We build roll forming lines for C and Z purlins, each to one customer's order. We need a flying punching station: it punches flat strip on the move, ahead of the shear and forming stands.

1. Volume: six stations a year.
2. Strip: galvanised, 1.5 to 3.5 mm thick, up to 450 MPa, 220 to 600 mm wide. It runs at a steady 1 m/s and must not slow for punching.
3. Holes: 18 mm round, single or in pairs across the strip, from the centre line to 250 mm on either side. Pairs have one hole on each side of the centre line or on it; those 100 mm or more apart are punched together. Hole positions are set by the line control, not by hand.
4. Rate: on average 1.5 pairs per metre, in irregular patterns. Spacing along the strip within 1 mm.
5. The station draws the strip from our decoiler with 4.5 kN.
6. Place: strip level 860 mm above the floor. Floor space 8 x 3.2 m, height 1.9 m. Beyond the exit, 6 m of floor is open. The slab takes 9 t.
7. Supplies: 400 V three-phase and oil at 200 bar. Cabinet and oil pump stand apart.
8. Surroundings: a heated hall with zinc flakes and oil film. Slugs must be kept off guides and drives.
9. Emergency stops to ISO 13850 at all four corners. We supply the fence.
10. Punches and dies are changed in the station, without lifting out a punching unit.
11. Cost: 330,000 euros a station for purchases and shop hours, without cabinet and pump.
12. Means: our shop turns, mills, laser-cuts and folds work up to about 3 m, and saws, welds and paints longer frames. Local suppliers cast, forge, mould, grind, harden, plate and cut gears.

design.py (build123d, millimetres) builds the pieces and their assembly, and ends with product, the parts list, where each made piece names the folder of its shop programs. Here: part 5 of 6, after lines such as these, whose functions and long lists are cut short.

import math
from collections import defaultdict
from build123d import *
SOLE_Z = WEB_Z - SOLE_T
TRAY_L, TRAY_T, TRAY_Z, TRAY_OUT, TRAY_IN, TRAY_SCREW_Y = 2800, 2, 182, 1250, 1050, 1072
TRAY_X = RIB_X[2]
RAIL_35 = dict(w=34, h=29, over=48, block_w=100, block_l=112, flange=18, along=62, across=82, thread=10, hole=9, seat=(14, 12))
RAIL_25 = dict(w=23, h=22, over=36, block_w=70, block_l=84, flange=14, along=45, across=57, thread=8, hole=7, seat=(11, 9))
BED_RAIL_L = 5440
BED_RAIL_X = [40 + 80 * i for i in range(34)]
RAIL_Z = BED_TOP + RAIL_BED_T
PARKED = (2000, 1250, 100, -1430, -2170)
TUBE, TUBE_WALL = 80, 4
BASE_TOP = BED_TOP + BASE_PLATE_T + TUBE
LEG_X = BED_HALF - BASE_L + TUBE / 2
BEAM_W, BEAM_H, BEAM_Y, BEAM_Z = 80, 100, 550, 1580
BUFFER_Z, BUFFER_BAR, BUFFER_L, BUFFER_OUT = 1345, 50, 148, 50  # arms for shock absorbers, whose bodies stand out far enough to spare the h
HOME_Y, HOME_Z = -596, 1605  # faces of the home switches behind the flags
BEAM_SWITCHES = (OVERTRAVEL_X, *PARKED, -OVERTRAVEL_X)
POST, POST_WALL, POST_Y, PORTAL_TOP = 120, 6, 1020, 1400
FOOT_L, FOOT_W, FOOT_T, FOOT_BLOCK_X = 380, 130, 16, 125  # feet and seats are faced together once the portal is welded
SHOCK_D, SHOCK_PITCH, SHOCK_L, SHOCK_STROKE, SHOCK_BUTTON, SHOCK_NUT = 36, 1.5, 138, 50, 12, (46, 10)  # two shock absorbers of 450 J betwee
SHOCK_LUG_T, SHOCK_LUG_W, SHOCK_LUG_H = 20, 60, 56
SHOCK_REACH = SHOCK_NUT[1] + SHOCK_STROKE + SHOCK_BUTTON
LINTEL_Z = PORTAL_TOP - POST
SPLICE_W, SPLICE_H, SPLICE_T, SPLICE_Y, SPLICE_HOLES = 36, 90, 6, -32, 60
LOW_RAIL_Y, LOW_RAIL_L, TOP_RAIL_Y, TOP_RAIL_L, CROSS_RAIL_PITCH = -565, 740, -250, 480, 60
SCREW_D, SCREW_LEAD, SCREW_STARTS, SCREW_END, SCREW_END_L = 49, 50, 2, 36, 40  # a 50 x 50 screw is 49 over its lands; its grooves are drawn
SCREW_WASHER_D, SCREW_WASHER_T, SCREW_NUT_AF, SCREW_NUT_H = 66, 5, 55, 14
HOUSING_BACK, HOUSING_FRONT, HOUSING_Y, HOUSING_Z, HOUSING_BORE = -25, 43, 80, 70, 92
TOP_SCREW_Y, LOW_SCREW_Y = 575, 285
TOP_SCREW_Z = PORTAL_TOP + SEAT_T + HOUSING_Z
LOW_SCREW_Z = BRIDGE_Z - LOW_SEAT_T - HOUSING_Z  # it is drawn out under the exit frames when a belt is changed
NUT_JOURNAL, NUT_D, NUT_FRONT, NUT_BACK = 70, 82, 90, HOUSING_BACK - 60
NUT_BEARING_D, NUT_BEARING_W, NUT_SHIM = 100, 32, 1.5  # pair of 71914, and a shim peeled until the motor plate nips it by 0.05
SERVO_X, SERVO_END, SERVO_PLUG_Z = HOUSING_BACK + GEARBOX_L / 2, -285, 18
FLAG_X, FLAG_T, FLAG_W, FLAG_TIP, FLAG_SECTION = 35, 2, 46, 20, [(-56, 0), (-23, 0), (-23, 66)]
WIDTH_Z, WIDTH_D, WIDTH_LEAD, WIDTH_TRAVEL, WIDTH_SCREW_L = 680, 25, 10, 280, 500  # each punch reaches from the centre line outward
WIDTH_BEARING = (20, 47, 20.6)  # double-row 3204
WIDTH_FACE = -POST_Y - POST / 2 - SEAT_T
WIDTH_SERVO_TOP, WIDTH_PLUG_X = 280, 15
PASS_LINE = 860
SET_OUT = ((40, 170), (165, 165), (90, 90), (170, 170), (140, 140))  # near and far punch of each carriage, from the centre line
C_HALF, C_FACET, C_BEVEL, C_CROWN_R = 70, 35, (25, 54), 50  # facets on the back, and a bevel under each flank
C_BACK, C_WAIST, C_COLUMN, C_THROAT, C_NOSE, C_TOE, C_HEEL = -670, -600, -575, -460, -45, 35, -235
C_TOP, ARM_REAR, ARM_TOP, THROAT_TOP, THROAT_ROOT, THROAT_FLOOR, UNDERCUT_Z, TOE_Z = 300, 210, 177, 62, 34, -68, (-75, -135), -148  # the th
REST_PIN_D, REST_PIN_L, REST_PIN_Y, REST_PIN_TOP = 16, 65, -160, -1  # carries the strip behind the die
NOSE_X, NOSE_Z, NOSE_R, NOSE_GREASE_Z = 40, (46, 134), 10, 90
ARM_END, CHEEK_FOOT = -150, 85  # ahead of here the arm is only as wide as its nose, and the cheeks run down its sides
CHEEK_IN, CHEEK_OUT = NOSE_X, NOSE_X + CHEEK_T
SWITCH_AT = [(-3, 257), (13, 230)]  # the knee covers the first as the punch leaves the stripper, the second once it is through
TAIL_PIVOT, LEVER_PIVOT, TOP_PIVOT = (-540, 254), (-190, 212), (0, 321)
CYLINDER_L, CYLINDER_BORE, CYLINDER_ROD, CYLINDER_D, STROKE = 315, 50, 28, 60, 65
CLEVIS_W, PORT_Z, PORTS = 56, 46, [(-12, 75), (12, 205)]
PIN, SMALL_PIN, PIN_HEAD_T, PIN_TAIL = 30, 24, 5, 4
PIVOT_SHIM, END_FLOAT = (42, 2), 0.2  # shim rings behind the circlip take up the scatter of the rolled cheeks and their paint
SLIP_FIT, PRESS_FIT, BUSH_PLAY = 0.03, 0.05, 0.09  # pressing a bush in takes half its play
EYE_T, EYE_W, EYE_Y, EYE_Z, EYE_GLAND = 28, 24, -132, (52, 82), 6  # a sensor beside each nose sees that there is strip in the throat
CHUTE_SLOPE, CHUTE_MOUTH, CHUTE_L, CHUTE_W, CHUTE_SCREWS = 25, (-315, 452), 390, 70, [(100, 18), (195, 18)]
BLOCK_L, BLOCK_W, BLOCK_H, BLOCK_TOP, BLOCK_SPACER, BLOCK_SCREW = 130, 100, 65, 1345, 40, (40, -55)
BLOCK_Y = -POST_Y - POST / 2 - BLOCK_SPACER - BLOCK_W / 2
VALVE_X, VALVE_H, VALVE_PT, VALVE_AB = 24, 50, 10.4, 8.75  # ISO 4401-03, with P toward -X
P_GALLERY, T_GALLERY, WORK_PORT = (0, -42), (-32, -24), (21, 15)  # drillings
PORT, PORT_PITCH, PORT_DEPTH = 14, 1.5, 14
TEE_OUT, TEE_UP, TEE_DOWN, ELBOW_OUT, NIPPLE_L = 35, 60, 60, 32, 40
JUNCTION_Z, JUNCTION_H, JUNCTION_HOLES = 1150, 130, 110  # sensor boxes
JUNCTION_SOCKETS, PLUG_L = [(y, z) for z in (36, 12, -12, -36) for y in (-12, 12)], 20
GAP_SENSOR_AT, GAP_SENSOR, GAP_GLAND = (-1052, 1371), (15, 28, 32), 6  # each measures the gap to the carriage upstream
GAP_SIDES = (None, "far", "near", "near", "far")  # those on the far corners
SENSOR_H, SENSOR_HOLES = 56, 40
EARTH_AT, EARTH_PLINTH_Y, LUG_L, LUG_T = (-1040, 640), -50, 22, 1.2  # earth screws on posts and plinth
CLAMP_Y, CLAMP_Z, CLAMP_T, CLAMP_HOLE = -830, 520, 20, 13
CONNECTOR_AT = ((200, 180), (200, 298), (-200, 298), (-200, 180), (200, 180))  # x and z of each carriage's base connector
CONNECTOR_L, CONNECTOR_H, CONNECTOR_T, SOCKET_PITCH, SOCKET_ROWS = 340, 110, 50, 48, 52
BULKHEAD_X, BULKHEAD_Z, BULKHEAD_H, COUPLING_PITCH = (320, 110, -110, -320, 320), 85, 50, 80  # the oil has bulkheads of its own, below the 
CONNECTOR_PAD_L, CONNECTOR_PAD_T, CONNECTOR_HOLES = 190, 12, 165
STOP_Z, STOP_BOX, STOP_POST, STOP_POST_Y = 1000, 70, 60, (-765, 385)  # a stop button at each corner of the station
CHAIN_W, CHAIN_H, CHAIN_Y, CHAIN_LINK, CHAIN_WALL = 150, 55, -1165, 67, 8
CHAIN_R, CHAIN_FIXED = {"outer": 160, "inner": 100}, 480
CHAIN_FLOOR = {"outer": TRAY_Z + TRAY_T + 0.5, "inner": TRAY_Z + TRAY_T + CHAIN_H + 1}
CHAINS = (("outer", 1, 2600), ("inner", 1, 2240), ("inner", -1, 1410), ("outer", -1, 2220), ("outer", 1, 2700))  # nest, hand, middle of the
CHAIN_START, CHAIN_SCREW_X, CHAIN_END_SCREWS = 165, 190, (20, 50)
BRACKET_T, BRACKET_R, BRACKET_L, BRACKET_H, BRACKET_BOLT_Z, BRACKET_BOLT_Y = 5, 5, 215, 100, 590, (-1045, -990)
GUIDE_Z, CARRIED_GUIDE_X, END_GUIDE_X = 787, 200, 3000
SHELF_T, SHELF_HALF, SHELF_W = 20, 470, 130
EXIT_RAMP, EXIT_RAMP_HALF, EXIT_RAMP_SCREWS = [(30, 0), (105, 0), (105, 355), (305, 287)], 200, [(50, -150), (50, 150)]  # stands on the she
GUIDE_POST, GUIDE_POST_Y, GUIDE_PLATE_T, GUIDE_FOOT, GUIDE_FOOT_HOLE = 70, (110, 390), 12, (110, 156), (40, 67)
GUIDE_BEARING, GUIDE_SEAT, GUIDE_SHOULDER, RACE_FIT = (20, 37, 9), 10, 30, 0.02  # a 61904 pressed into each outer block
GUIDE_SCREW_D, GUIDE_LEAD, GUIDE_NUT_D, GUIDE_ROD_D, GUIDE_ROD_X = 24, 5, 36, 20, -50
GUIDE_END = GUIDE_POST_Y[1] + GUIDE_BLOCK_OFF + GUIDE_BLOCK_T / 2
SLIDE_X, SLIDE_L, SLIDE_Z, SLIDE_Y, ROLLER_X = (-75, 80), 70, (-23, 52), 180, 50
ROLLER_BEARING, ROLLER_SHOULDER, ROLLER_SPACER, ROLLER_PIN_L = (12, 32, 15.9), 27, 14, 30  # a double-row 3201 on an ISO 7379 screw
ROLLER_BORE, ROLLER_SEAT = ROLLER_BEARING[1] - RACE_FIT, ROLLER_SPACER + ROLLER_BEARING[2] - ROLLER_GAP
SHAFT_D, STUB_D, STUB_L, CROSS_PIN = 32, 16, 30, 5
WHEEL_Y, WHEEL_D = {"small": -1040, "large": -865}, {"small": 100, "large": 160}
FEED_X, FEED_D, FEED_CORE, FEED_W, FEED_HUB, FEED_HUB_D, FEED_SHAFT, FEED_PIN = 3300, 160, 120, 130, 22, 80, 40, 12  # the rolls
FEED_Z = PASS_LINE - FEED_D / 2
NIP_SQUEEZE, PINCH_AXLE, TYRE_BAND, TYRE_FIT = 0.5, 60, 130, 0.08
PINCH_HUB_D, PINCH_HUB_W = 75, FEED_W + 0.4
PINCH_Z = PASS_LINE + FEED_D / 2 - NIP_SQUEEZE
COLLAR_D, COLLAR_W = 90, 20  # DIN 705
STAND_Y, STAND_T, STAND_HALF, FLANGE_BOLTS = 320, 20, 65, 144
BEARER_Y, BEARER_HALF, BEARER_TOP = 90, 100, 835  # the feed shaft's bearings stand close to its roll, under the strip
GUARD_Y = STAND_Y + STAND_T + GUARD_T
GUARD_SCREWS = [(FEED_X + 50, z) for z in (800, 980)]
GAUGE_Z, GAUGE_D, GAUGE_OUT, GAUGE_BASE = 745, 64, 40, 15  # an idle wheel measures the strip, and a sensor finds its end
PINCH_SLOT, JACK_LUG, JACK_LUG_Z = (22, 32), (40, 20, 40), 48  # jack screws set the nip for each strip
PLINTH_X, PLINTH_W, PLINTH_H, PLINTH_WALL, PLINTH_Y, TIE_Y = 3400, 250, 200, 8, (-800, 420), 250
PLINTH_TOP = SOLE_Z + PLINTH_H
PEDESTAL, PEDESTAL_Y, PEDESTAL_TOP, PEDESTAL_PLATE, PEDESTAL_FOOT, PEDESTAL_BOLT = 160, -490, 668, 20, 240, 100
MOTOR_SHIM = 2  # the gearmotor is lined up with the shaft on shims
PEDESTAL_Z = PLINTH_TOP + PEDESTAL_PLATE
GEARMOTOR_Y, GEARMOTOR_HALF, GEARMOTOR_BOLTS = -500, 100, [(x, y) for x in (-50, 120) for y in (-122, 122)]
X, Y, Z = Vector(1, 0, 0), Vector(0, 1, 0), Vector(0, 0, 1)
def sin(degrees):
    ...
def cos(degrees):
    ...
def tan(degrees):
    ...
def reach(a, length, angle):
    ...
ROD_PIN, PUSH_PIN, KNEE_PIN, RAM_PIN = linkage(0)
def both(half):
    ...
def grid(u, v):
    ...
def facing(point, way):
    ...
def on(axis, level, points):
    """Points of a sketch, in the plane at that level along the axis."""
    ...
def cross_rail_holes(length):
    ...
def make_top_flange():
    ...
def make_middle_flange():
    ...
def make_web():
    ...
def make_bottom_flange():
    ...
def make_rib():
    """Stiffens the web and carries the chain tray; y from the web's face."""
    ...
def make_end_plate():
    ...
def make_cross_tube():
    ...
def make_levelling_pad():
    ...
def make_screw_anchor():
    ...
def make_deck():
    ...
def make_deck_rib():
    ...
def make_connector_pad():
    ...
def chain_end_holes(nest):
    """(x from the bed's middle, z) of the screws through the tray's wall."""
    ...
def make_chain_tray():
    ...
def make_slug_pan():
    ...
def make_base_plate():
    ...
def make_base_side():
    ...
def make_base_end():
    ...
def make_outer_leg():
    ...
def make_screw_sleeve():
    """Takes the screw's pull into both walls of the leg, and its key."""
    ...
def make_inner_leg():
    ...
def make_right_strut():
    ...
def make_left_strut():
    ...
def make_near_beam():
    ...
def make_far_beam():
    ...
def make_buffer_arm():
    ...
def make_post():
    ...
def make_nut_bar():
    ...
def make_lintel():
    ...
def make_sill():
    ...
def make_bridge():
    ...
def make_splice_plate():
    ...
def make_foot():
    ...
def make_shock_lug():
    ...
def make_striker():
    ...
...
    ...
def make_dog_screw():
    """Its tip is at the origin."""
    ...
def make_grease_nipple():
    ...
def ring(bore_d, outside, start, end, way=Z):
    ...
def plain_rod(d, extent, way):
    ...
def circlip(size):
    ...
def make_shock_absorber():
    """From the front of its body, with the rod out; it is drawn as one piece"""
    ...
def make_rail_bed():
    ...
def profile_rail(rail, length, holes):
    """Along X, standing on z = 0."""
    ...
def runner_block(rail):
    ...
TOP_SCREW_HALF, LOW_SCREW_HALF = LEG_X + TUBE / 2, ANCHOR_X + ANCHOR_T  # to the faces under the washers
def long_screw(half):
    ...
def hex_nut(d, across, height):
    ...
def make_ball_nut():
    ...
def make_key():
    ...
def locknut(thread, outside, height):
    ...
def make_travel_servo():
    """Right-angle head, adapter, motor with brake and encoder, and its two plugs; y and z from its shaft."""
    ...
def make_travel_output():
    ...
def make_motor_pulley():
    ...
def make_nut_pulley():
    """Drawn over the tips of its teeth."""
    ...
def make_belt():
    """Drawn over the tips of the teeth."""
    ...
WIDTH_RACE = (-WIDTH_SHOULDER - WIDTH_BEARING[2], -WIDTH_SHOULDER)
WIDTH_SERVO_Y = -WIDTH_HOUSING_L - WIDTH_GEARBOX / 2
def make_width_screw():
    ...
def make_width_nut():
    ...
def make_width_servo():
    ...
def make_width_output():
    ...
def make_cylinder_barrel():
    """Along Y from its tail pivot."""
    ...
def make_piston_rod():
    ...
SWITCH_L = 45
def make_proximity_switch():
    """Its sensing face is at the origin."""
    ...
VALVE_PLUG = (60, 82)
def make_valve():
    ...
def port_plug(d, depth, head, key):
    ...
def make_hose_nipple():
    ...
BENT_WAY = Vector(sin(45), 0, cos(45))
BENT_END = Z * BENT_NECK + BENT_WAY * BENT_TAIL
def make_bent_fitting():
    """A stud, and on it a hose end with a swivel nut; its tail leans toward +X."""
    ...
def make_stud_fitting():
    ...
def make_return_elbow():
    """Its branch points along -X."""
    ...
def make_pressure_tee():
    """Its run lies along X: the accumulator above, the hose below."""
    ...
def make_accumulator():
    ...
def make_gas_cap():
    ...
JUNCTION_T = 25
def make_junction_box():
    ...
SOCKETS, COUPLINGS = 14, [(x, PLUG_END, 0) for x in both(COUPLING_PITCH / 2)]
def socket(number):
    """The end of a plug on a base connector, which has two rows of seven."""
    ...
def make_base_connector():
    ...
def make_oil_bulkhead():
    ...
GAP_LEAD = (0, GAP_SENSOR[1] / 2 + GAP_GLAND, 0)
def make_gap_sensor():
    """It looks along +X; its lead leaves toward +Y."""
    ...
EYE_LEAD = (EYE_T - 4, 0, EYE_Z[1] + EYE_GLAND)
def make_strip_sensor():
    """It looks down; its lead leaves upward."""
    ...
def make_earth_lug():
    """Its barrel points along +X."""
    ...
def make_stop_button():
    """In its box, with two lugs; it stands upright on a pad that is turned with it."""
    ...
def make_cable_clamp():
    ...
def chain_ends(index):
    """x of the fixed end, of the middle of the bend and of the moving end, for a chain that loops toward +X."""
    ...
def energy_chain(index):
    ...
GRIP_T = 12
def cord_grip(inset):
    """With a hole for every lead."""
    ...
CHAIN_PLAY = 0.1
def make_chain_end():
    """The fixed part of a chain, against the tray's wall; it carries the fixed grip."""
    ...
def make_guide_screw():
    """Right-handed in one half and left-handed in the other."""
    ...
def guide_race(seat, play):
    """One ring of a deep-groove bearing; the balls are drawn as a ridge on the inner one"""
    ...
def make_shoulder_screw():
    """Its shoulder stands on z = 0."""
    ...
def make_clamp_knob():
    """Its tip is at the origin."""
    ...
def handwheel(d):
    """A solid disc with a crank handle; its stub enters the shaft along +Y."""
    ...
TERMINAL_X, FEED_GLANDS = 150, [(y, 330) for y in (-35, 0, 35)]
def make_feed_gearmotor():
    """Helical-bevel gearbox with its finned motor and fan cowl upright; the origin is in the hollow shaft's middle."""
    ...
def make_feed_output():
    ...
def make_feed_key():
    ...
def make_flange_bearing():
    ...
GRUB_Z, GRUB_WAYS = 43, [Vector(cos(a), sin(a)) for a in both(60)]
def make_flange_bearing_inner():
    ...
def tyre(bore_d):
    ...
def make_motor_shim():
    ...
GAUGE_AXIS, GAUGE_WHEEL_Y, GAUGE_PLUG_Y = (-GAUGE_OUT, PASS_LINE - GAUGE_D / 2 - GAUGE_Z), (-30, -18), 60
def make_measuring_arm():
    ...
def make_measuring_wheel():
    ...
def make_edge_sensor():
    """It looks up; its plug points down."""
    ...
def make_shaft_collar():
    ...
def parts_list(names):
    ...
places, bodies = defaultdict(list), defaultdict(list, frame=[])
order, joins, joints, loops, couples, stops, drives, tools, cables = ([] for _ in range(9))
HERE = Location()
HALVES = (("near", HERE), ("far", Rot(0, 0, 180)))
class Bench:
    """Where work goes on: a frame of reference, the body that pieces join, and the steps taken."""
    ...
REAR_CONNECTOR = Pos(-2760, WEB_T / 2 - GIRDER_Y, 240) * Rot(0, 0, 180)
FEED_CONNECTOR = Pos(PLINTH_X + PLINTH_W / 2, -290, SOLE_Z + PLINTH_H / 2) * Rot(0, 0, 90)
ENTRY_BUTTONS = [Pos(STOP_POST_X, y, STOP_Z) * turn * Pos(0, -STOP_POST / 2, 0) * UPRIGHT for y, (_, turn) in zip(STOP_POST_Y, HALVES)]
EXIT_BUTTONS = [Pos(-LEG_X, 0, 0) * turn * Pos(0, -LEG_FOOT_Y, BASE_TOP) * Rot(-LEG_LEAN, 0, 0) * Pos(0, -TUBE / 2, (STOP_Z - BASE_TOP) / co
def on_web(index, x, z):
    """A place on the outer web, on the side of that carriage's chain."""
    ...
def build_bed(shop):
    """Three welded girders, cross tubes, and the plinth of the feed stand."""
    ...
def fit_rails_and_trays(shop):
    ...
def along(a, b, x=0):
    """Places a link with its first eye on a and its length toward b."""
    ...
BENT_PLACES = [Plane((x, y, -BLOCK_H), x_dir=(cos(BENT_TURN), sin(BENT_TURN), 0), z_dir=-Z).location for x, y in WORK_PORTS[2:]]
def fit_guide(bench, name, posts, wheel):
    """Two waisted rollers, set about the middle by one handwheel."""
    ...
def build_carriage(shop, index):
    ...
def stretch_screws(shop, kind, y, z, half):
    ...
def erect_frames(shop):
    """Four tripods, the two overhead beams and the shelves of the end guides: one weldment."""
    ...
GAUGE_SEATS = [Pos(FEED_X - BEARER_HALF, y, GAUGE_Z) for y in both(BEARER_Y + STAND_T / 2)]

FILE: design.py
def fit_feed_stand(shop):
    roll = shop.at(Pos(FEED_X, 0, FEED_Z))
    seats = [roll.at(Plane((0, side * (BEARER_Y + STAND_T), 0), x_dir=X, z_dir=Y * side).location) for side in (-1, 1)]
    for seat in seats:
        seat.step([seat.copy("Flange bearing"), seat.copy("Flange bearing inner", body="feed roll")], Z)
        seat.screw("Bolt M14x30", [(x, 0, 15) for x in both(FLANGE_BOLTS / 2)], -Z)
    turning = roll.at(body="feed roll")
    covered = turning.at(Plane((0, 0, 0), x_dir=X, z_dir=Y).location).aside("feed roll")
    core = covered.put("Feed roll")
    band, wheel = covered.step([covered.copy("Tyre band"), covered.copy("Feed tyre")], -Z, FEED_W + 10)
    joins.append([band, core, "press"])
    turning.fit(covered, Z, 200)
    shaft = turning.put("Feed shaft", HERE, -Y, 800)
    for seat in seats:
        for way in GRUB_WAYS:
            seat.screw("Set screw M8x8", [Z * GRUB_Z + way * (FEED_SHAFT / 2 + 8)], -way, "feed roll")
    turning.press("Roll pin", facing((-FEED_HUB_D / 2, FEED_PIN_Y, 0), X), X, 85, core, shaft)
    pinch = shop.at(Pos(FEED_X, 0, PINCH_Z)).aside("pinch roll")
    pinch.put("Pinch axle")
    _, pressure_wheel = pinch.step([pinch.copy("Pinch hub"), pinch.copy("Pinch wheel", facing((0, 0, 0), Y), "pinch wheel")], Y, STAND_Y + FEED_W)
    for side in (-1, 1):
        y = side * (PINCH_HUB_W + COLLAR_W) / 2
        pinch.put("Shaft collar", Plane((0, y, 0), x_dir=Z, z_dir=Y).location, Y * side, STAND_Y)
        pinch.screw("Set screw M10x16", [(0, y, PINCH_AXLE / 2 + 16)], -Z)
    shop.fit(pinch, None, 0, path=[[0, 0, 2], [200, 0, 0]])
    for side in (-1, 1):
        shop.screw("Bolt M20x45", [(FEED_X, side * (STAND_Y + STAND_T), PINCH_Z)], Y * -side)
        y = side * (STAND_Y - JACK_LUG[2] / 2)
        shop.put("Jack nut", Pos(FEED_X, y, PINCH_Z + JACK_LUG_Z + JACK_LUG[1] / 2), Z, 20)
        shop.screw("Bolt M12x50", [(FEED_X, y, PINCH_Z + PINCH_AXLE / 2 + 50)], -Z)
    shop.put("Nip guard", HERE, Z, 360)
    for side in (-1, 1):
        shop.screw("Button screw M6x12", on("Y", side * GUARD_Y, GUARD_SCREWS), Y * -side)
    sensor, gauge = (shop.at(place) for place in GAUGE_SEATS)
    sensor.put("Edge sensor", HERE, -X, 20)
    gauge.step([gauge.copy("Measuring arm"), gauge.copy("Measuring wheel", body="measuring wheel")], Z, 150)
    for seat in (sensor, gauge):
        seat.screw("Cap screw M5x25", [(-GAUGE_BASE, 0, z) for z in both(SENSOR_HOLES / 2)], X)
    gauge.joint("measuring wheel", "hinge", "measuring wheel", (GAUGE_AXIS[0], 0, GAUGE_AXIS[1]), -Y)
    pedestal = shop.aside("pedestal")
    foot = pedestal.put("Pedestal foot", Pos(PLINTH_X, PEDESTAL_Y, PEDESTAL_Z))
    tube = pedestal.weld("Pedestal", Pos(PLINTH_X, PEDESTAL_Y, 0), Z, foot)
    pedestal.weld("Pedestal top", Pos(FEED_X, GEARMOTOR_Y, PEDESTAL_TOP), Z, tube)
    shop.fit(pedestal, X, 320)
    shop.screw("Bolt M12x35", [(PLINTH_X + x, PEDESTAL_Y + y, PEDESTAL_Z + PEDESTAL_PLATE) for x, y in PEDESTAL_BOLTS], -Z)
    seat = roll.at(Pos(0, GEARMOTOR_Y, 0))
    seat.step([seat.copy("Motor shim", Pos(p)) for p in on("Z", PEDESTAL_TOP - FEED_Z, GEARMOTOR_BOLTS)], Z, 20)
    seat.put("Feed key", HERE, Z, 12, "feed roll")
    motor = seat.step([seat.copy("Feed gearmotor"), seat.copy("Feed output", body="feed roll")], -Y, 260)
    seat.screw("Bolt M12x40", on("Z", PEDESTAL_TOP + MOTOR_SHIM - FEED_Z + 20, GEARMOTOR_BOLTS), -Z)
    roll.joint("feed", "hinge", "feed roll", (0, 0, 0), -Y)
    shop.joint("pinch", "hinge", "pinch wheel", (FEED_X, 0, PINCH_Z), -Y)
    couples.append({"follows": "pinch", "drive": "feed", "between": [pressure_wheel, wheel], "friction": True})  # in use the strip runs between them
    drives.append({"joint": "feed", "by": motor, "rated": 430, "peak": 800, "speed": 720, "brake": True})


def fit_chain(shop, index):
    nest, hand, _ = CHAINS[index]
    side, carriage = shop.at(HALVES[index == 4][1]), f"carriage {index + 1}"
    holes = [(hand * x, -TRAY_OUT, z) for x, z in chain_end_holes(nest)]
    end = side.copy("Chain end", Pos((holes[0][0] + holes[1][0]) / 2, TRAY_T - TRAY_OUT, holes[0][2]))
    chain = side.copy(("First", "Second", "Third", "Fourth", "Fifth")[index] + " chain", body=carriage)
    fixed, _, moving = chain_ends(index)
    grips = [side.copy("Fixed grip", Pos(hand * (fixed - GRIP_T / 2 - 0.5), 0, CHAIN_FLOOR[nest] + CHAIN_H / 2) * Rot(0, 180, 0)),
             side.copy("Cord grip", Pos(hand * (moving + GRIP_T / 2), 0, chain_seat(nest) + CHAIN_H / 2), carriage)]
    side.step([end, chain, *grips], in_place="threaded")  # it is clipped together link by link in its tray
    side.screw("Button screw M6x8", holes, Y)
    x = hand * (moving - CHAIN_START + CHAIN_SCREW_X)
    side.screw("Button screw M6x12", [(x, CHAIN_Y + y, chain_seat(nest) - BRACKET_T) for y in both(50)], Z, carriage)


def set_travels(shop, carriages, buffers):
    """Each carriage has all the bed that the others leave when they stand packed against the absorbers at its ends."""
    last, room = LEG_X - TUBE / 2 - BUFFER_L - SHOCK_LUG_T - BUFFER_OUT - SHOCK_STROKE - SHOCK_BUTTON - POST / 2, FOOT_L + SHOCK_REACH
    ranges = {index: [(len(carriages) - 1 - n) * room - last - PARKED[index], last - n * room - PARKED[index]] for n, index in enumerate(carriages)}
    for index, found in carriages.items():
        name, here = f"travel {index + 1}", found["near"]
        behind, ahead = carriages.get(index + 1), carriages.get(index - 1)
        low = [behind["near"]["shock"], here["striker"]] if behind else [here["lintel"], buffers["near", -1]]
        high = [here["shock"], ahead["near"]["striker"]] if ahead else [here["lintel"], buffers["near", 1]]
        others = {f"travel {i + 1}": ranges[i][i < index] for i in sorted(ranges, key=lambda i: -abs(i - index)) if i != index}
        joints.insert(0, {"name": name, "type": "slide", "on": "frame", "moves": f"carriage {index + 1}", "at": [PARKED[index], 0, RAIL_Z], "axis": [1, 0, 0], "range": ranges[index], "after": others})
        stops.extend({"joint": name, "at": end, "between": pair} for end, pair in zip(ranges[index], (low, high)))


# ================================================================ Cables and hoses
ORANGE, GREEN, GREY, RUBBER, GREEN_YELLOW = "#f0783c plastic", "#3cb858 plastic", "#a0b4d0 plastic", "black rubber", "#a8c828 plastic"
SERVO_LEADS = ((10, ORANGE, 1), (8, GREEN, -1))  # power with brake, and encoder: diameter, sheath, layer in the chain
HOSE_D, WORK_HOSE_D = 20, 16  # compact hose SAE 100R17, 210 bar: bores 12.7 and 9.5
HOSE_BEND = {HOSE_D: 90, WORK_HOSE_D: 65}  # their least bend radii
BUS_D, SENSOR_D, EARTH_D, LAYER = 9, 5, 6, 7
HOSE_LANES = [BLOCK_Y + gallery[0] for gallery in (P_GALLERY, T_GALLERY)]
LANES = {"near low": -1105, "near top": -1117, "far top": -1129, "far width": -1141, "far low": -1153, "near width": -1222}
BUS_LANE, TRUNK_X, LOOP_Y, LOOP_Z, HOSE_SWING = -1186, BLOCK_L / 2 + TEE_OUT, {"near": -1085, "far": -1145}, 925, 55
LOOP_X = {"near": POST / 2 + 12, "far": 122}  # the far loops hang outside the servo leads, and stay open with the press right out
COIL_R, COIL_TURNS = 115, 5  # spare length lies coiled on the trays as delivered; it is laid on the floor before the carriages run
COILS = (((700, -1150, 640, 22), (670, -1150, 515, 16)), ((760, -1135, 425, 10), (900, -1190, 350, 0)),  # power and encoder: middle and tilt
         ((-570, -1150, 590, 18), (-220, -1160, 660, 20)), ((-800, -1180, 355, 0), (-520, -1200, 355, 0)), ((900, -1170, 345, 0), (600, -1170, 345, 0)))


def cable(d, finish, *stretches):
    cables.append({"d": d, "finish": finish, "through": [spot for stretch in stretches for spot in stretch]})


def coil(bench, middle, u, v, d, first, quarters):
    """Turns of a hank that begin at the end of u and run toward v."""
    spots = []
    for quarter in range(quarters + 1):
        turn, angle = first + quarter / 4, 90 * quarter
        out, up = reach((0, 0), 0.7 * d * math.sqrt(turn + 1), 137.5 * turn)
        spoke = u * cos(angle) + v * sin(angle)
        spots.append(bench.spot(Vector(middle) + spoke + spoke.normalized() * out + u.cross(v).normalized() * up, v * cos(angle) - u * sin(angle)))
    return spots


def servo_way(name, hand, flip, layer, start):
    """Corners from the chain's mouth to a servo's plug; flip is -1 where the chain is on the far side."""
    _, y, z = start
    rise, side, plug_x = hand * (TRUNK_X + LAYER * layer), -POST / 2 - 14 - LAYER * layer, flip * SERVO_X
    top_z, low_z = TOP_SCREW_Z + GEARBOX_AT[1] + layer * SERVO_PLUG_Z, LOW_SCREW_Z - GEARBOX_AT[1] + layer * SERVO_PLUG_Z
    top_y, low_y = (y - GEARBOX_AT[0] - SERVO_END for y in (TOP_SCREW_Y, LOW_SCREW_Y))
    width_y, width_z = 41 - WIDTH_FACE - WIDTH_SERVO_Y, WIDTH_Z + WIDTH_SERVO_TOP - 125
    if name == "near low":
        clamp = (hand * (POST + CLAMP_T) / 2, CLAMP_Z + layer * CLAMP_HOLE)
        return [start, (hand * 100, y, z), (clamp[0], -950, clamp[1]), (clamp[0], -775, clamp[1]), (clamp[0] + hand * 8, -765, low_z), (plug_x, -765, low_z), (plug_x, -low_y, low_z)]
    up = [start, (rise, y, z)]
    if name == "near width":
        x = hand * layer * WIDTH_PLUG_X
        return up + [(rise, y, 640), (x, -width_y, 760), (x, -width_y, width_z)]
    if name == "near top":
        return up + [(rise, y, 1150), (rise, -1100, 1300), (rise, -1100, top_z), (plug_x, -1100, top_z), (plug_x, -top_y, top_z)]
    row = ("far top", "far width", "far low").index(name)
    level, corner = PORTAL_TOP - 11 - 12 * row, -1112 + 12 * row
    if flip < 0:  # on this face the leads pass under the gap sensor and over the splice plate
        level, side = level - GAP_SENSOR[2] - 16, side - SPLICE_T
    up += [(rise, y, 1060 + 25 * row), (side, corner, 1160 + 25 * row), (side, corner, level)]
    if name == "far top":
        return up + [(side, 1080, level), (side, 1080, top_z), (plug_x, 1080, top_z), (plug_x, top_y, top_z)]
    if name == "far width":
        x = layer * WIDTH_PLUG_X
        return up + [(side, 1050, level), (side, 1050, 730), (side - 10, width_y + 10, 730), (x, width_y, 745), (x, width_y, width_z)]
    return up + [(side, 1030, level), (side, 1030, 520), (side, 780, 520), (side - 6, 765, low_z), (plug_x, 765, low_z), (plug_x, low_y, low_z)]

def feed_carriage(shop, index):
    """Twelve servo leads, two oil hoses, the bus and the earth lead: from the base connector and the oil bulkhead through the chain."""
    nest, hand, bend = CHAINS[index]
    turn, flip = HALVES[index == 4][1], -1 if index == 4 else 1
    base_x = CONNECTOR_AT[index][0]
    side, base, bulkhead = shop.at(turn), shop.at(on_web(index, *CONNECTOR_AT[index])), shop.at(on_web(index, BULKHEAD_X[index], BULKHEAD_Z))
    chain, fed = side.at(body=f"carriage {index + 1}"), shop.at(Pos(PARKED[index], 0, 0) * turn, f"carriage {index + 1}")
    middle, ahead = CHAIN_FLOOR[nest] + CHAIN_H / 2 + CHAIN_R[nest], X * hand

    def mouth(y, layer=0):
        return hand * CHAIN_START, y, middle + CHAIN_R[nest] + LAYER * layer

    def through_chain(y, layer=0):
        r = CHAIN_R[nest] + LAYER * layer
        return [side.spot((hand * (TRAY_X - TRAY_L / 2), y, middle - r), ahead)] + [
            chain.spot((hand * (bend + r * sin(a)), y, middle - r * cos(a)), ahead * cos(a) + Z * sin(a)) for a in (0, 90, 180)]

    for number, (name, y) in enumerate(LANES.items()):
        for (d, finish, layer), (*centre, tilt) in zip(SERVO_LEADS, COILS[index]):
            pin, sag = socket(2 * number + (layer < 0)), 15 + 40 * ((number + index) % 3)
            low, out = base_x + pin[0] + hand * (130 + 25 * number), -1330 - 12 * number
            slack = [base.spot(pin, -Y), base.spot((pin[0], -330, pin[2]), -Y), side.spot((low, out - 30, sag), ahead),
                     side.spot(((low + centre[0]) / 2 + hand * 40, out, 240), Z + ahead * 0.2)]
            hank = coil(side, centre, Vector(-hand * COIL_R, 0, COIL_R * tan(tilt) / 2 * hand), Vector(0, cos(tilt), sin(tilt)) * COIL_R, d, COIL_TURNS * number, 4 * COIL_TURNS - 1)
            back = [side.spot((hand * (310 - 8 * number), -1320 + 4 * layer, 320), -Z * 0.6 + Y - ahead * 0.3)]
            cable(d, finish, slack, hank, back, through_chain(y, layer), fed.run(servo_way(name, hand, flip, layer, mouth(y, layer)), d))

    def supply(plug, plug_x, d, finish, y, corners):
        """Down to the floor, and round in a half circle to the level of the chain."""
        level = middle - CHAIN_R[nest]
        x, radius = plug_x - hand * 130, (level - 25) / 2
        slack = [plug, side.spot((x, y, 25), -ahead), side.spot((x - hand * radius, y, level - radius), Z), side.spot((x, y, level), ahead)]
        cable(d, finish, slack, through_chain(y), fed.run([Vector(mouth(y)) + ahead * d, *corners], d))

    for number, (gallery, out) in enumerate(((P_GALLERY, TEE_OUT), (T_GALLERY, ELBOW_OUT))):
        x, y, z, top = hand * (BLOCK_L / 2 + out), HOSE_LANES[number], mouth(0)[2], BLOCK_TOP + gallery[1] - TEE_DOWN
        wide, foot = POST / 2 + CHUTE_W + HOSE_D, hand * (CHAIN_START - HOSE_BEND[HOSE_D])
        up = [(foot, y, z + 130), (x, y, z + 210)]
        across = [(side_x, side_y, level + 22 * number) for side_x, side_y, level in ((x, -900, z), (wide, -450, z), (wide, 200, z), (x, POST_Y, z), (x, POST_Y, z + 180), (x, -y, z + 300))]
        supply(bulkhead.spot(COUPLINGS[number], -Y), BULKHEAD_X[index] + COUPLINGS[number][0], HOSE_D, RUBBER, y, [(foot, y, z), *(across if flip < 0 else up), (x, flip * y, top)])
    x = -(POST + JUNCTION_T) / 2
    supply(base.spot(socket(12), -Y), base_x + socket(12)[0], BUS_D, GREY, BUS_LANE, [(hand * TRUNK_X, BUS_LANE, mouth(0)[2]), (hand * TRUNK_X, BUS_LANE, 990), (x, -1095, 1000), (x, -POST_Y, 1010), (x, -POST_Y, JUNCTION_Z - JUNCTION_H / 2 - PLUG_L)])
    start, (y, z), x = mouth(BUS_LANE, 2), EARTH_AT, hand * (POST / 2 + 4)
    cable(EARTH_D, GREEN_YELLOW, [base.spot((0, -CONNECTOR_PAD_T - CONNECTOR_T, 0), -Y), side.spot((base_x + hand * 110, BUS_LANE, middle - CHAIN_R[nest] - 2 * LAYER), ahead)], through_chain(BUS_LANE, 2),
          fed.run([start, (hand * 125, *start[1:]), (hand * 125, BUS_LANE, z), (x, y - 70, z), (x, y - LUG_L, z)], EARTH_D))


def wire_carriage(shop, index):
    """Hoses from the valves to the cylinders; valves, switches and sensors to the boxes on the posts."""
    portal = shop.at(Pos(PARKED[index], 0, 0), f"carriage {index + 1}")
    face, nipple = -POST / 2 - JUNCTION_T - PLUG_L, BLOCK_TOP - BLOCK_H - NIPPLE_L
    inputs = [(y - POST_Y, JUNCTION_Z + z) for y, z in JUNCTION_SOCKETS]
    for (side, turn), out, entry in zip(HALVES, SET_OUT[index], (1, -1)):
        name, half = f"press {index + 1} {side}", portal.at(turn)
        press = half.at(Pos(0, -out, PASS_LINE), name)
        barrel, sag_y = press.at(along(TAIL_PIVOT, ROD_PIN), f"{name} barrel"), (LOOP_Y[side] + C_BACK - HOSE_SWING - out) / 2
        for k, (port_x, port_y) in enumerate(PORTS):
            x, y, loop_x = WORK_PORT[0], BLOCK_Y + both(WORK_PORT[1])[k], LOOP_X[side] + 17 * k
            if side == "near":
                start = [portal.at(Pos(0, BLOCK_Y, BLOCK_TOP) * BENT_PLACES[k]).spot(BENT_END, BENT_WAY), portal.spot((LOOP_X[side], LOOP_Y[side] - 10 + 20 * k, 1110), Y * 0.3 - Z)]
            else:
                lintel_x, z = LOOP_X["near"] + 17 * k, LINTEL_Z + 10 + 17 * k
                start = portal.run([(-x, y, nipple), (-x, y, 1020), (-105 - 17 * k, -1070, 1020), (-105 - 17 * k, -1070, z), *[(-lintel_x, end, z) for end in both(800)],
                                    (-loop_x, -LOOP_Y[side], z), (-loop_x, -LOOP_Y[side], 1100)], WORK_HOSE_D)
            cable(WORK_HOSE_D, RUBBER, start,
                  [half.spot((loop_x + 8, sag_y, LOOP_Z + 18 * k), Y), press.spot((loop_x + 8, C_BACK - HOSE_SWING, C_TOP - 90), Z + Y * 0.3),
                   press.spot((45 + 18 * k, C_BACK + 20, C_TOP + 20 + 10 * k), Y + Z * 0.3 - X * 0.5), barrel.spot((port_x, port_y - 30, PORT_Z), Y)])
        tail, eye_x = -entry * (CHEEK_IN + 1 + SWITCH_L), entry * (NOSE_X + EYE_LEAD[0])
        leads = [[(tail, y, z), (tail - entry * 22, y, z), (-entry * (CHEEK_OUT + 6), ARM_END, ARM_TOP + 18 - 6 * k)] for k, (y, z) in enumerate(SWITCH_AT)]
        leads.append([(eye_x, EYE_Y, EYE_LEAD[2]), (eye_x, EYE_Y, ARM_TOP - 10), (eye_x, ARM_END - 20, ARM_TOP + 24)])
        for k, (lead, (in_y, in_z)) in enumerate(zip(leads, inputs[4:])):
            (x, _, z), flank = lead[-1], -C_HALF - 6
            over_the_arm = [(x, C_HEEL - 15, z), (flank, C_HEEL - 95, z), (flank, C_COLUMN, 150 + z - ARM_TOP)]
            cable(SENSOR_D, RUBBER, press.run(lead + over_the_arm, SENSOR_D),
                  [half.spot((face - 10, sag_y, 830 + 10 * k), -Y)], half.run([(face - 30 - 6 * k, in_y, 1000), (face - 30 - 6 * k, in_y, in_z), (face, in_y, in_z)], SENSOR_D))
        if GAP_SIDES[index] == side:
            x, (y, z), top, (in_y, in_z) = entry * (POST + GAP_SENSOR[0]) / 2, GAP_SENSOR_AT, PORTAL_TOP + SENSOR_D, inputs[7]
            cable(SENSOR_D, GREY, half.run([(x, y + GAP_LEAD[1], z), (x, y + 65, z), (x, y + 145, top), (x, y + 200, top), (face - 50, y + 200, top),
                                            (face - 50, in_y + 30, in_z), (face - 25, in_y, in_z), (face, in_y, in_z)], SENSOR_D))
    for k, ((x, y), (in_y, in_z)) in enumerate(zip(grid(2 * VALVE_X, 2 * VALVE_PLUG[0]), inputs)):
        top, drop = BLOCK_TOP + VALVE_PLUG[1], face - 24 - 6 * k
        cable(SENSOR_D, RUBBER, portal.run([(x, BLOCK_Y + y, top), (x, BLOCK_Y + y, top + 22), (x, -1065, top + 22), (drop, in_y, top), (drop, in_y, in_z), (face, in_y, in_z)], SENSOR_D))
    x, top, z = (POST + JUNCTION_T) / 2, JUNCTION_Z + JUNCTION_H / 2 + PLUG_L, LINTEL_Z - 10
    cable(BUS_D, GREY, portal.run([(-x, -POST_Y, top), (-x, -POST_Y, z), (-x, 900, z), (x, 900, z), (x, POST_Y, z), (x, POST_Y, top)], BUS_D))


def wire_bed(shop):
    """Home and overtravel switches through the near beam; feed motor, strip sensors, stop buttons and the bed's earth."""
    rear, stand = shop.at(REAR_CONNECTOR), shop.at(FEED_CONNECTOR)
    for k, x in enumerate(BEAM_SWITCHES):
        x, y, z, leg = x + FLAG_X, -BEAM_Y + 22, HOME_Z + 6 * k, -LEG_X - TUBE / 2 - 4
        end_x, end_y, end_z = rear.point(socket(k))
        cable(SENSOR_D, RUBBER, shop.run([(x, HOME_Y + SWITCH_L, HOME_Z), (x, y, HOME_Z), (x - 80, y, z), (leg - 60 - 6 * k, y, z), (leg - 60 - 6 * k, -510, 1420),
                                          (leg, -450 + 6 * k, 1150), (leg, -290 + 6 * k, 680), (leg - 30, -320, 540), (leg - 30, -320, 300), (end_x, end_y + 80, end_z), (end_x, end_y, end_z)], SENSOR_D))
    hanks = ((12, ORANGE, (3370, -525, 860), 245, (185, 225), 0, 4), (12, RUBBER, (3370, -530, 868), 240, (195, 215), 5, 2), (8, GREY, (3385, -545, 985), 240, (205, 170), 0, 6))
    for k, (d, finish, middle, width, (depth, height), first, turns) in enumerate(hanks):  # power, brake, encoder
        gland, pin = (FEED_X + TERMINAL_X + PLUG_L, GEARMOTOR_Y + FEED_GLANDS[k][0], FEED_Z + FEED_GLANDS[k][1]), socket(2 * k + 1)
        cable(d, finish, [shop.spot(gland, X)], coil(shop, middle, X * width, Vector(0, -depth, -height), d, first, 4 * turns),
              [shop.spot((PLINTH_X + 300, -500 + 20 * k, 350), -Z), stand.spot(pin, Y)])

    def to_stand(number, d, corners):
        x, y, z = stand.point(socket(number))
        cable(d, GREY, shop.run([*corners, (x + 40 + 3 * number, *corners[-1][1:]), (x + 40 + 3 * number, y, z), (x, y, z)], d))

    def under_button(place, length):
        return tuple(shop.at(place).point((-STOP_BOX / 2 - length, -CONNECTOR_PAD_T - STOP_BOX / 2, 0)))

    for number, place in zip((0, 12), ENTRY_BUTTONS):
        to_stand(number, BUS_D, [under_button(place, 0), under_button(place, STOP_Z - PLINTH_TOP - 80)])
    x, y, z = shop.at(GAUGE_SEATS[0]).point((-GAUGE_BASE / 2, 0, -SENSOR_H / 2 - PLUG_L))
    to_stand(9, SENSOR_D, [(x, y, z), (x, y, 640), (x, y - 80, 560)])
    x, y, z = shop.at(GAUGE_SEATS[1]).point((GAUGE_AXIS[0], GAUGE_PLUG_Y, GAUGE_AXIS[1]))
    to_stand(11, SENSOR_D, [(x, y, z), (x, y + 30, z), (x, y + 30, 560)])
    for k, place in enumerate(EXIT_BUTTONS):
        (end_x, end_y, end_z), x, z = rear.point(socket(12 + k)), -LEG_X - TUBE - 12 * k, BASE_TOP + 50
        foot = under_button(place, 400)
        cable(BUS_D, GREY, shop.run([under_button(place, 0), foot, (x, foot[1], z + 20), (x, -680, z), (x, -680, end_z), (end_x, end_y + 50, end_z), (end_x, end_y, end_z)], BUS_D))
    cable(EARTH_D + 2, GREEN_YELLOW, [shop.spot((PLINTH_X + PLINTH_W / 2 + 4, EARTH_PLINTH_Y - LUG_L, SOLE_Z + PLINTH_H / 2), -Y), stand.spot((CONNECTOR_L / 2, -CONNECTOR_PAD_T - CONNECTOR_T / 2, 0), -X)])


def build_station():
    shop = Bench(order)
    pads = build_bed(shop)
    fit_rails_and_trays(shop)
    carriages = {index: build_carriage(shop, index) for index in range(len(PARKED))}
    stretch_screws(shop, "Low screw", LOW_SCREW_Y, LOW_SCREW_Z, LOW_SCREW_HALF)
    buffers = erect_frames(shop)
    stretch_screws(shop, "Top screw", TOP_SCREW_Y, TOP_SCREW_Z, TOP_SCREW_HALF)
    fit_guide(shop.at(Pos(END_GUIDE_X, 0, 0)), "entry guide", GUIDE_POST_Y[1:], "large")
    ramp = shop.at(Pos(-END_GUIDE_X, 0, BASE_TOP + SHELF_T))
    ramp.put("Exit ramp", HERE, Z)
    ramp.screw("Bolt M8x20", on("Z", BRACKET_T, EXIT_RAMP_SCREWS), -Z)
    fit_guide(shop.at(Pos(-END_GUIDE_X, 0, 0)), "exit guide", GUIDE_POST_Y[1:], "large")
    fit_feed_stand(shop)
    for index in carriages:
        fit_chain(shop, index)
        feed_carriage(shop, index)
        wire_carriage(shop, index)
    wire_bed(shop)
    set_travels(shop, carriages, buffers)
    return pads


def copies(kind, shape):
    return [place * shape for place in places[kind]]


if __name__ == "__main__":
    pads = build_station()
    assembly = Compound(children=[
        *copies("Bottom flange", make_bottom_flange()),  # Bottom flange
        *copies("Web", make_web()),  # Web
        *copies("Cross tube", make_cross_tube()),  # Cross tube
        *copies("Top flange", make_top_flange()),  # Top flange
        *copies("Middle flange", make_middle_flange()),  # Middle flange
        *copies("Rib", make_rib()),  # Rib
        *copies("End plate", make_end_plate()),  # End plate
        *copies("Levelling pad", make_levelling_pad()),  # Levelling pad
        *copies("Screw anchor", make_screw_anchor()),  # Screw anchor
        *copies("Deck rib", make_deck_rib()),  # Deck rib
        *copies("Deck", make_deck()),  # Deck
        *copies("Tie tube", make_tie_tube()),  # Tie tube
        *copies("Plinth", make_plinth()),  # Plinth
        *copies("Pedestal seat", make_pedestal_seat()),  # Pedestal seat
        *copies("Stand plate", make_stand_plate()),  # Stand plate
        *copies("Jack lug", make_jack_lug()),  # Jack lug
        *copies("Bearing plate", make_bearing_plate()),  # Bearing plate
        *copies("Stop post", make_stop_post()),  # Stop post
        *copies("Nip guard", make_nip_guard()),  # Nip guard
        *copies("Connector pad", make_connector_pad()),  # Connector pad
        *copies("Chain tray", make_chain_tray()),  # Chain tray
        *copies("Slug pan", make_slug_pan()),  # Slug pan
        *copies("Bridge", make_bridge()),  # Bridge
        *copies("Middle foot", make_middle_foot()),  # Middle foot
        *copies("Sill", make_sill()),  # Sill
        *copies("Post", make_post()),  # Post
        *copies("Nut bar", make_nut_bar()),  # Nut bar
        *copies("Lintel", make_lintel()),  # Lintel
        *copies("Foot", make_foot()),  # Foot
        *copies("Shock lug", make_shock_lug()),  # Shock lug
        *copies("Striker", make_striker()),  # Striker
        *copies("Low rail seat", make_low_rail_seat()),  # Low rail seat
        *copies("Top rail seat", make_top_rail_seat()),  # Top rail seat
        *copies("Motor seat", make_motor_seat()),  # Motor seat
        *copies("Housing seat", make_housing_seat()),  # Housing seat
        *copies("Low housing seat", make_low_housing_seat()),  # Low housing seat
        *copies("Valve spacer", make_valve_spacer()),  # Valve spacer
        *copies("Carried shelf", make_carried_shelf()),  # Carried shelf
        *copies("Post steady", make_post_steady()),  # Post steady
        *copies("Splice plate", make_splice_plate()),  # Splice plate
        *copies("Saddle", make_saddle()),  # Saddle
        *copies("Top carrier", make_top_carrier()),  # Top carrier
        *copies("Right carrier bar", make_right_carrier_bar()),  # Right carrier bar
        *copies("Left carrier bar", make_left_carrier_bar()),  # Left carrier bar
        *copies("Lever ear", make_lever_ear()),  # Lever ear
        *copies("Lever bush", make_lever_bush()),  # Lever bush
        *copies("Lever pin", make_lever_pin()),  # Lever pin
        *copies("Die bed", make_die_bed()),  # Die bed
        *copies("C frame", make_c_frame()),  # C frame
        *copies("Shoe", make_shoe()),  # Shoe
        *copies("Cheek", make_cheek()),  # Cheek
        *copies("Switch cheek", make_switch_cheek()),  # Switch cheek
        *copies("Die holder", make_die_holder()),  # Die holder
        *copies("Die spigot", make_die_spigot()),  # Die spigot
        *copies("Die", make_die()),  # Die
        *copies("Cylinder lug", make_cylinder_lug()),  # Cylinder lug
        *copies("Ram bush", make_ram_bush()),  # Ram bush
        *copies("Ram", make_ram()),  # Ram
        *copies("Punch", make_punch()),  # Punch
        *copies("Punch nut", make_punch_nut()),  # Punch nut
        *copies("Upper link", make_upper_link()),  # Upper link
        *copies("Long bush", make_long_bush()),  # Long bush
        *copies("Short bush", make_short_bush()),  # Short bush
        *copies("Lower link", make_lower_link()),  # Lower link
        *copies("Ram pin", make_ram_pin()),  # Ram pin
        *copies("Link pin", make_link_pin()),  # Link pin
        *copies("Lever", make_lever()),  # Lever
        *copies("Middle bush", make_middle_bush()),  # Middle bush
        *copies("Rod bush", make_rod_bush()),  # Rod bush
        *copies("Push link", make_push_link()),  # Push link
        *copies("Narrow bush", make_narrow_bush()),  # Narrow bush
        *copies("Tail pin", make_tail_pin()),  # Tail pin
        *copies("Pivot pin", make_pivot_pin()),  # Pivot pin
        *copies("Clevis pin", make_clevis_pin()),  # Clevis pin
        *copies("Stripper plate", make_stripper_plate()),  # Stripper plate
        *copies("Stripper foot", make_stripper_foot()),  # Stripper foot
        *copies("Slug spout", make_slug_spout()),  # Slug spout
        *copies("Slug chute", make_slug_chute()),  # Slug chute
        *copies("Width housing", make_width_housing()),  # Width housing
        *copies("Nut housing", make_nut_housing()),  # Nut housing
        *copies("Bracket plate", make_bracket_plate()),  # Bracket plate
        *copies("Bracket shelf", make_bracket_shelf()),  # Bracket shelf
        *copies("Bracket gusset", make_bracket_gusset()),  # Bracket gusset
        *copies("Motor plate", make_motor_plate()),  # Motor plate
        *copies("Nut pulley", make_nut_pulley()),  # Nut pulley
        *copies("Belt cover", make_belt_cover()),  # Belt cover
        *copies("Flag", make_flag()),  # Flag
        *copies("Valve block", make_valve_block()),  # Valve block
        *copies("Outer right bracket", make_outer_right_bracket()),  # Outer right bracket
        *copies("Guide foot", make_guide_foot()),  # Guide foot
        *copies("Guide post", make_guide_post()),  # Guide post
        *copies("Guide cap", make_guide_cap()),  # Guide cap
        *copies("Guide gusset", make_guide_gusset()),  # Guide gusset
        *copies("Guide block", make_guide_block()),  # Guide block
        *copies("Guide head", make_guide_head()),  # Guide head
        *copies("Skid plate", make_skid_plate()),  # Skid plate
        *copies("Guide slide", make_guide_slide()),  # Guide slide
        *copies("Guide roller", make_guide_roller()),  # Guide roller
        *copies("Long wheel shaft", make_long_wheel_shaft()),  # Long wheel shaft
        *copies("Inner right bracket", make_inner_right_bracket()),  # Inner right bracket
        *copies("Inner left bracket", make_inner_left_bracket()),  # Inner left bracket
        *copies("Outer left bracket", make_outer_left_bracket()),  # Outer left bracket
        *copies("Base plate", make_base_plate()),  # Base plate
        *copies("Base side", make_base_side()),  # Base side
        *copies("Base end", make_base_end()),  # Base end
        *copies("Outer leg", make_outer_leg()),  # Outer leg
        *copies("Screw sleeve", make_screw_sleeve()),  # Screw sleeve
        *copies("Inner leg", make_inner_leg()),  # Inner leg
        *copies("Right strut", make_right_strut()),  # Right strut
        *copies("Buffer arm", make_buffer_arm()),  # Buffer arm
        *copies("Strut steady", make_strut_steady()),  # Strut steady
        *copies("Left strut", make_left_strut()),  # Left strut
        *copies("Near beam", make_near_beam()),  # Near beam
        *copies("Far beam", make_far_beam()),  # Far beam
        *copies("End shelf", make_end_shelf()),  # End shelf
        *copies("Exit ramp", make_exit_ramp()),  # Exit ramp
        *copies("Short wheel shaft", make_short_wheel_shaft()),  # Short wheel shaft
        *copies("Feed roll", make_feed_roll()),  # Feed roll
        *copies("Feed shaft", make_feed_shaft()),  # Feed shaft
        *copies("Pinch axle", make_pinch_axle()),  # Pinch axle
        *copies("Pedestal foot", make_pedestal_foot()),  # Pedestal foot
        *copies("Pedestal", make_pedestal()),  # Pedestal
        *copies("Pedestal top", make_pedestal_top()),  # Pedestal top
        *copies("Base connector", make_base_connector()),  # Base connector
        *copies("Oil bulkhead", make_oil_bulkhead()),  # Oil bulkhead
        *copies("Gap sensor", make_gap_sensor()),  # Gap sensor
        *copies("Strip sensor", make_strip_sensor()),  # Strip sensor
        *copies("Edge sensor", make_edge_sensor()),  # Edge sensor
        *copies("Measuring arm", make_measuring_arm()),  # Measuring arm
        *copies("Measuring wheel", make_measuring_wheel()),  # Measuring wheel
        *copies("Rail bed", make_rail_bed()),  # Rail bed
        *copies("Stop button", make_stop_button()),  # Stop button
        *copies("Earth lug", make_earth_lug()),  # Earth lug
        *copies("Levelling nut", hex_nut(20, 30, 10)),  # Levelling nut
        *copies("Bed rail", profile_rail(RAIL_35, BED_RAIL_L, [s * x for x in BED_RAIL_X for s in (1, -1)])),  # Bed rail
        *copies("Bed block", runner_block(RAIL_35)),  # Bed block
        *copies("Shock absorber", make_shock_absorber()),  # Shock absorber
        *copies("Shock nut", hex_nut(SHOCK_D, *SHOCK_NUT)),  # Shock nut
        *copies("Low rail", profile_rail(RAIL_25, LOW_RAIL_L, cross_rail_holes(LOW_RAIL_L))),  # Low rail
        *copies("Cross block", runner_block(RAIL_25)),  # Cross block
        *copies("Top rail", profile_rail(RAIL_25, TOP_RAIL_L, cross_rail_holes(TOP_RAIL_L))),  # Top rail
        *copies("Cylinder barrel", make_cylinder_barrel()),  # Cylinder barrel
        *copies("Piston rod", make_piston_rod()),  # Piston rod
        *copies("Small circlip", circlip(SMALL_PIN)),  # Small circlip
        *copies("Large circlip", circlip(PIN)),  # Large circlip
        *copies("Pivot shim", ring(PIN + 0.1, PIVOT_SHIM[0], 0, PIVOT_SHIM[1])),  # Pivot shim
        *copies("Grease nipple", make_grease_nipple()),  # Grease nipple
        *copies("Dog screw", make_dog_screw()),  # Dog screw
        *copies("Dog nut", hex_nut(12, 18, 6)),  # Dog nut
        *copies("Proximity switch", make_proximity_switch()),  # Proximity switch
        *copies("Switch nut", hex_nut(12, 18, 6)),  # Switch nut
        *copies("Width nut", make_width_nut()),  # Width nut
        *copies("Width screw", make_width_screw()),  # Width screw
        *copies("Width bearing inner", ring(WIDTH_BEARING[0], 30, *WIDTH_RACE, Y)),  # Width bearing inner
        *copies("Width bearing outer", ring(30.1, WIDTH_BEARING[1], *WIDTH_RACE, Y)),  # Width bearing outer
        *copies("Width locknut", locknut(WIDTH_BEARING[0], 32, 9.5)),  # Width locknut
        *copies("Width servo", make_width_servo()),  # Width servo
        *copies("Width output", make_width_output()),  # Width output
        *copies("Nut bearing inner", ring(NUT_JOURNAL, NUT_D + 2, HOUSING_BACK, HOUSING_BACK + NUT_BEARING_W, X)),  # Nut bearing inner
        *copies("Nut bearing outer", ring(NUT_D + 2.1, NUT_BEARING_D, HOUSING_BACK, HOUSING_BACK + NUT_BEARING_W, X)),  # Nut bearing outer
        *copies("Bearing shim", ring(HOUSING_BORE, NUT_BEARING_D - 0.2, 0, NUT_SHIM, X)),  # Bearing shim
        *copies("Ball nut", make_ball_nut()),  # Ball nut
        *copies("Travel servo", make_travel_servo()),  # Travel servo
        *copies("Travel output", make_travel_output()),  # Travel output
        *copies("Motor pulley", make_motor_pulley()),  # Motor pulley
        *copies("Key", make_key()),  # Key
        *copies("Nut locknut", locknut(NUT_JOURNAL, 92, 14)),  # Nut locknut
        *copies("Belt", make_belt()),  # Belt
        *copies("Drilling plug", port_plug(10, 8, 14, 5)),  # Drilling plug
        *copies("Port plug", port_plug(PORT, PORT_DEPTH - 2, 19, 6)),  # Port plug
        *copies("Hose nipple", make_hose_nipple()),  # Hose nipple
        *copies("Bent fitting", make_bent_fitting()),  # Bent fitting
        *copies("Valve", make_valve()),  # Valve
        *copies("Stud fitting", make_stud_fitting()),  # Stud fitting
        *copies("Return elbow", make_return_elbow()),  # Return elbow
        *copies("Pressure tee", make_pressure_tee()),  # Pressure tee
        *copies("Accumulator", make_accumulator()),  # Accumulator
        *copies("Gas cap", make_gas_cap()),  # Gas cap
        *copies("Junction box", make_junction_box()),  # Junction box
        *copies("Cable clamp", make_cable_clamp()),  # Cable clamp
        *copies("Guide screw", make_guide_screw()),  # Guide screw
        *copies("Guide rod", plain_rod(GUIDE_ROD_D - 0.01, both(GUIDE_END), Y)),  # Guide rod
        *copies("Guide nut", ring(GUIDE_SCREW_D, GUIDE_NUT_D, *both(SLIDE_L / 2), Y)),  # Guide nut
        *copies("Roller screw", make_shoulder_screw()),  # Roller screw

        *copies("Roller spacer", ring(ROLLER_BEARING[0] + 0.1, 18, 0, ROLLER_SPACER)),  # Roller spacer
        *copies("Roller bearing inner", ring(ROLLER_BEARING[0], 20, ROLLER_SEAT - ROLLER_BEARING[2], ROLLER_SEAT)),  # Roller bearing inner
        *copies("Roller bearing outer", ring(20.1, ROLLER_BEARING[1], ROLLER_SEAT - ROLLER_BEARING[2], ROLLER_SEAT)),  # Roller bearing outer
        *copies("Guide bearing inner", guide_race(GUIDE_BEARING[0], 0)),  # Guide bearing inner
        *copies("Guide bearing outer", guide_race(GUIDE_BEARING[1], 0.05)),  # Guide bearing outer
        *copies("Rest pin", plain_rod(REST_PIN_D, (0, REST_PIN_L), Z)),  # Rest pin
        *copies("Clamp knob", make_clamp_knob()),  # Clamp knob
        *copies("Small handwheel", handwheel(WHEEL_D["small"])),  # Small handwheel
        *copies("Shaft pin", plain_rod(CROSS_PIN, (0, SHAFT_D), Z)),  # Shaft pin
        *copies("Low screw", long_screw(LOW_SCREW_HALF)),  # Low screw
        *copies("Screw washer", ring(SCREW_END + 1, SCREW_WASHER_D, 0, SCREW_WASHER_T)),  # Screw washer
        *copies("Screw nut", hex_nut(SCREW_END, SCREW_NUT_AF, SCREW_NUT_H)),  # Screw nut
        *copies("Top screw", long_screw(TOP_SCREW_HALF)),  # Top screw
        *copies("Large handwheel", handwheel(WHEEL_D["large"])),  # Large handwheel
        *copies("Flange bearing", make_flange_bearing()),  # Flange bearing
        *copies("Flange bearing inner", make_flange_bearing_inner()),  # Flange bearing inner
        *copies("Roll pin", plain_rod(FEED_PIN, (0, FEED_HUB_D), Z)),  # Roll pin
        *copies("Tyre band", ring(FEED_CORE, TYRE_BAND, *both(FEED_W / 2))),  # Tyre band
        *copies("Feed tyre", tyre(TYRE_BAND)),  # Feed tyre
        *copies("Pinch wheel", tyre(PINCH_HUB_D + 0.1)),  # Pinch wheel
        *copies("Pinch hub", ring(PINCH_AXLE + SLIP_FIT, PINCH_HUB_D, *both(PINCH_HUB_W / 2), Y)),  # Pinch hub
        *copies("Motor shim", make_motor_shim()),  # Motor shim
        *copies("Shaft collar", make_shaft_collar()),  # Shaft collar
        *copies("Jack nut", hex_nut(12, 18, 10.8)),  # Jack nut
        *copies("Feed key", make_feed_key()),  # Feed key
        *copies("Feed gearmotor", make_feed_gearmotor()),  # Feed gearmotor
        *copies("Feed output", make_feed_output()),  # Feed output
        *copies("Chain end", make_chain_end()),  # Chain end
        *copies("First chain", energy_chain(0)),  # First chain
        *copies("Cord grip", cord_grip(CHAIN_WALL)),  # Cord grip
        *copies("Fixed grip", cord_grip(-CHAIN_PLAY)),  # Fixed grip
        *copies("Second chain", energy_chain(1)),  # Second chain
        *copies("Third chain", energy_chain(2)),  # Third chain
        *copies("Fourth chain", energy_chain(3)),  # Fourth chain
        *copies("Fifth chain", energy_chain(4)),  # Fifth chain
        *copies("Bolt M8x20", bolt(8, 20)),  # Bolt M8x20
        *copies("Bolt M12x35", bolt(12, 35)),  # Bolt M12x35
        *copies("Bolt M12x40", bolt(12, 40)),  # Bolt M12x40
        *copies("Bolt M12x50", bolt(12, 50)),  # Bolt M12x50
        *copies("Bolt M14x30", bolt(14, 30)),  # Bolt M14x30
        *copies("Bolt M20x40", bolt(20, 40)),  # Bolt M20x40
        *copies("Bolt M20x45", bolt(20, 45)),  # Bolt M20x45
        *copies("Button screw M6x8", button_screw(6, 8)),  # Button screw M6x8
        *copies("Button screw M6x12", button_screw(6, 12)),  # Button screw M6x12
        *copies("Cap screw M4x20", cap_screw(4, 20)),  # Cap screw M4x20
        *copies("Cap screw M4x35", cap_screw(4, 35)),  # Cap screw M4x35
        *copies("Cap screw M5x10", cap_screw(5, 10)),  # Cap screw M5x10
        *copies("Cap screw M5x12", cap_screw(5, 12)),  # Cap screw M5x12
        *copies("Cap screw M5x25", cap_screw(5, 25)),  # Cap screw M5x25
        *copies("Cap screw M5x30", cap_screw(5, 30)),  # Cap screw M5x30
        *copies("Cap screw M5x60", cap_screw(5, 60)),  # Cap screw M5x60
        *copies("Cap screw M6x8", cap_screw(6, 8)),  # Cap screw M6x8
        *copies("Cap screw M6x10", cap_screw(6, 10)),  # Cap screw M6x10
        *copies("Cap screw M6x12", cap_screw(6, 12)),  # Cap screw M6x12
        *copies("Cap screw M6x20", cap_screw(6, 20)),  # Cap screw M6x20
        *copies("Cap screw M6x25", cap_screw(6, 25)),  # Cap screw M6x25
        *copies("Cap screw M6x30", cap_screw(6, 30)),  # Cap screw M6x30
        *copies("Cap screw M6x60", cap_screw(6, 60)),  # Cap screw M6x60
        *copies("Cap screw M6x90", cap_screw(6, 90)),  # Cap screw M6x90
        *copies("Cap screw M6x100", cap_screw(6, 100)),  # Cap screw M6x100
        *copies("Cap screw M8x25", cap_screw(8, 25)),  # Cap screw M8x25
        *copies("Cap screw M8x35", cap_screw(8, 35)),  # Cap screw M8x35
        *copies("Cap screw M8x60", cap_screw(8, 60)),  # Cap screw M8x60
        *copies("Cap screw M8x110", cap_screw(8, 110)),  # Cap screw M8x110
        *copies("Cap screw M10x10", cap_screw(10, 10)),  # Cap screw M10x10
        *copies("Cap screw M10x30", cap_screw(10, 30)),  # Cap screw M10x30
        *copies("Cap screw M10x50", cap_screw(10, 50)),  # Cap screw M10x50
        *copies("Cap screw M10x80", cap_screw(10, 80)),  # Cap screw M10x80
        *copies("Cap screw M10x120", cap_screw(10, 120)),  # Cap screw M10x120
        *copies("Cap screw M10x140", cap_screw(10, 140)),  # Cap screw M10x140
        *copies("Cap screw M12x160", cap_screw(12, 160)),  # Cap screw M12x160
        *copies("Set screw M5x10", set_screw(5, 10)),  # Set screw M5x10
        *copies("Set screw M8x8", set_screw(8, 8)),  # Set screw M8x8
        *copies("Set screw M8x12", set_screw(8, 12)),  # Set screw M8x12
        *copies("Set screw M10x16", set_screw(10, 16)),  # Set screw M10x16
        *copies("Set screw M10x30", set_screw(10, 30)),  # Set screw M10x30
        *copies("Sunk screw M6x12", sunk_screw(6, 12)),  # Sunk screw M6x12
        *copies("Sunk screw M6x20", sunk_screw(6, 20)),  # Sunk screw M6x20
        *copies("Sunk screw M8x20", sunk_screw(8, 20)),  # Sunk screw M8x20
        *copies("Sunk screw M8x25", sunk_screw(8, 25)),  # Sunk screw M8x25
    ])

    def of_group(word, odd):
        return [joint for joint in joints if word in joint["name"].split() and int(joint["name"].split()[1]) % 2 == odd]

    def beat(lap, quarter):
        """Every other carriage flies with the strip and punches; the others run upstream and set their presses."""
        share, flying = (quarter + 1) / 4, lap % 2
        move = {"feed": round(math.degrees((lap + share) * RUN_UP / (FEED_D / 2)), 1)}
        if lap > 0:
            move.update({joint["name"]: RUN_UP * (1 - share) for joint in of_group("travel", flying)})
            move.update({joint["name"]: STROKE * (quarter == 1) for joint in of_group("stroke", flying)})
        if lap < 3:
            move.update({joint["name"]: RUN_UP * share for joint in of_group("travel", not flying)})
        move.update({joint["name"]: sum(joint["range"]) / 2 * (share if lap < 2 else 1 - share) for joint in of_group("width", not flying)})
        return {"move": move, "seconds": 0.4, "steady": True}

    def in_first_block(x, z):
        return [PARKED[0] + x, BLOCK_Y, BLOCK_TOP + z]

    RUN_UP, OIL_BAR = 260, 200
    product = {
        "name": "Flying purlin punching station with five portal carriages",
        "yearly": 6,
        "pieces": parts_list(places),
        "bodies": bodies,
        "joins": joins,  # screws on the carriages also get thread locker, which is not listed
        "joints": joints,  # between carriages the shock absorbers take an overrun at full speed; at the ends the overtravel switches brake it, and it ends on two more absorbers
        "stops": stops,
        "loops": loops,
        "couples": couples,
        "drives": drives,
        "tools": tools,
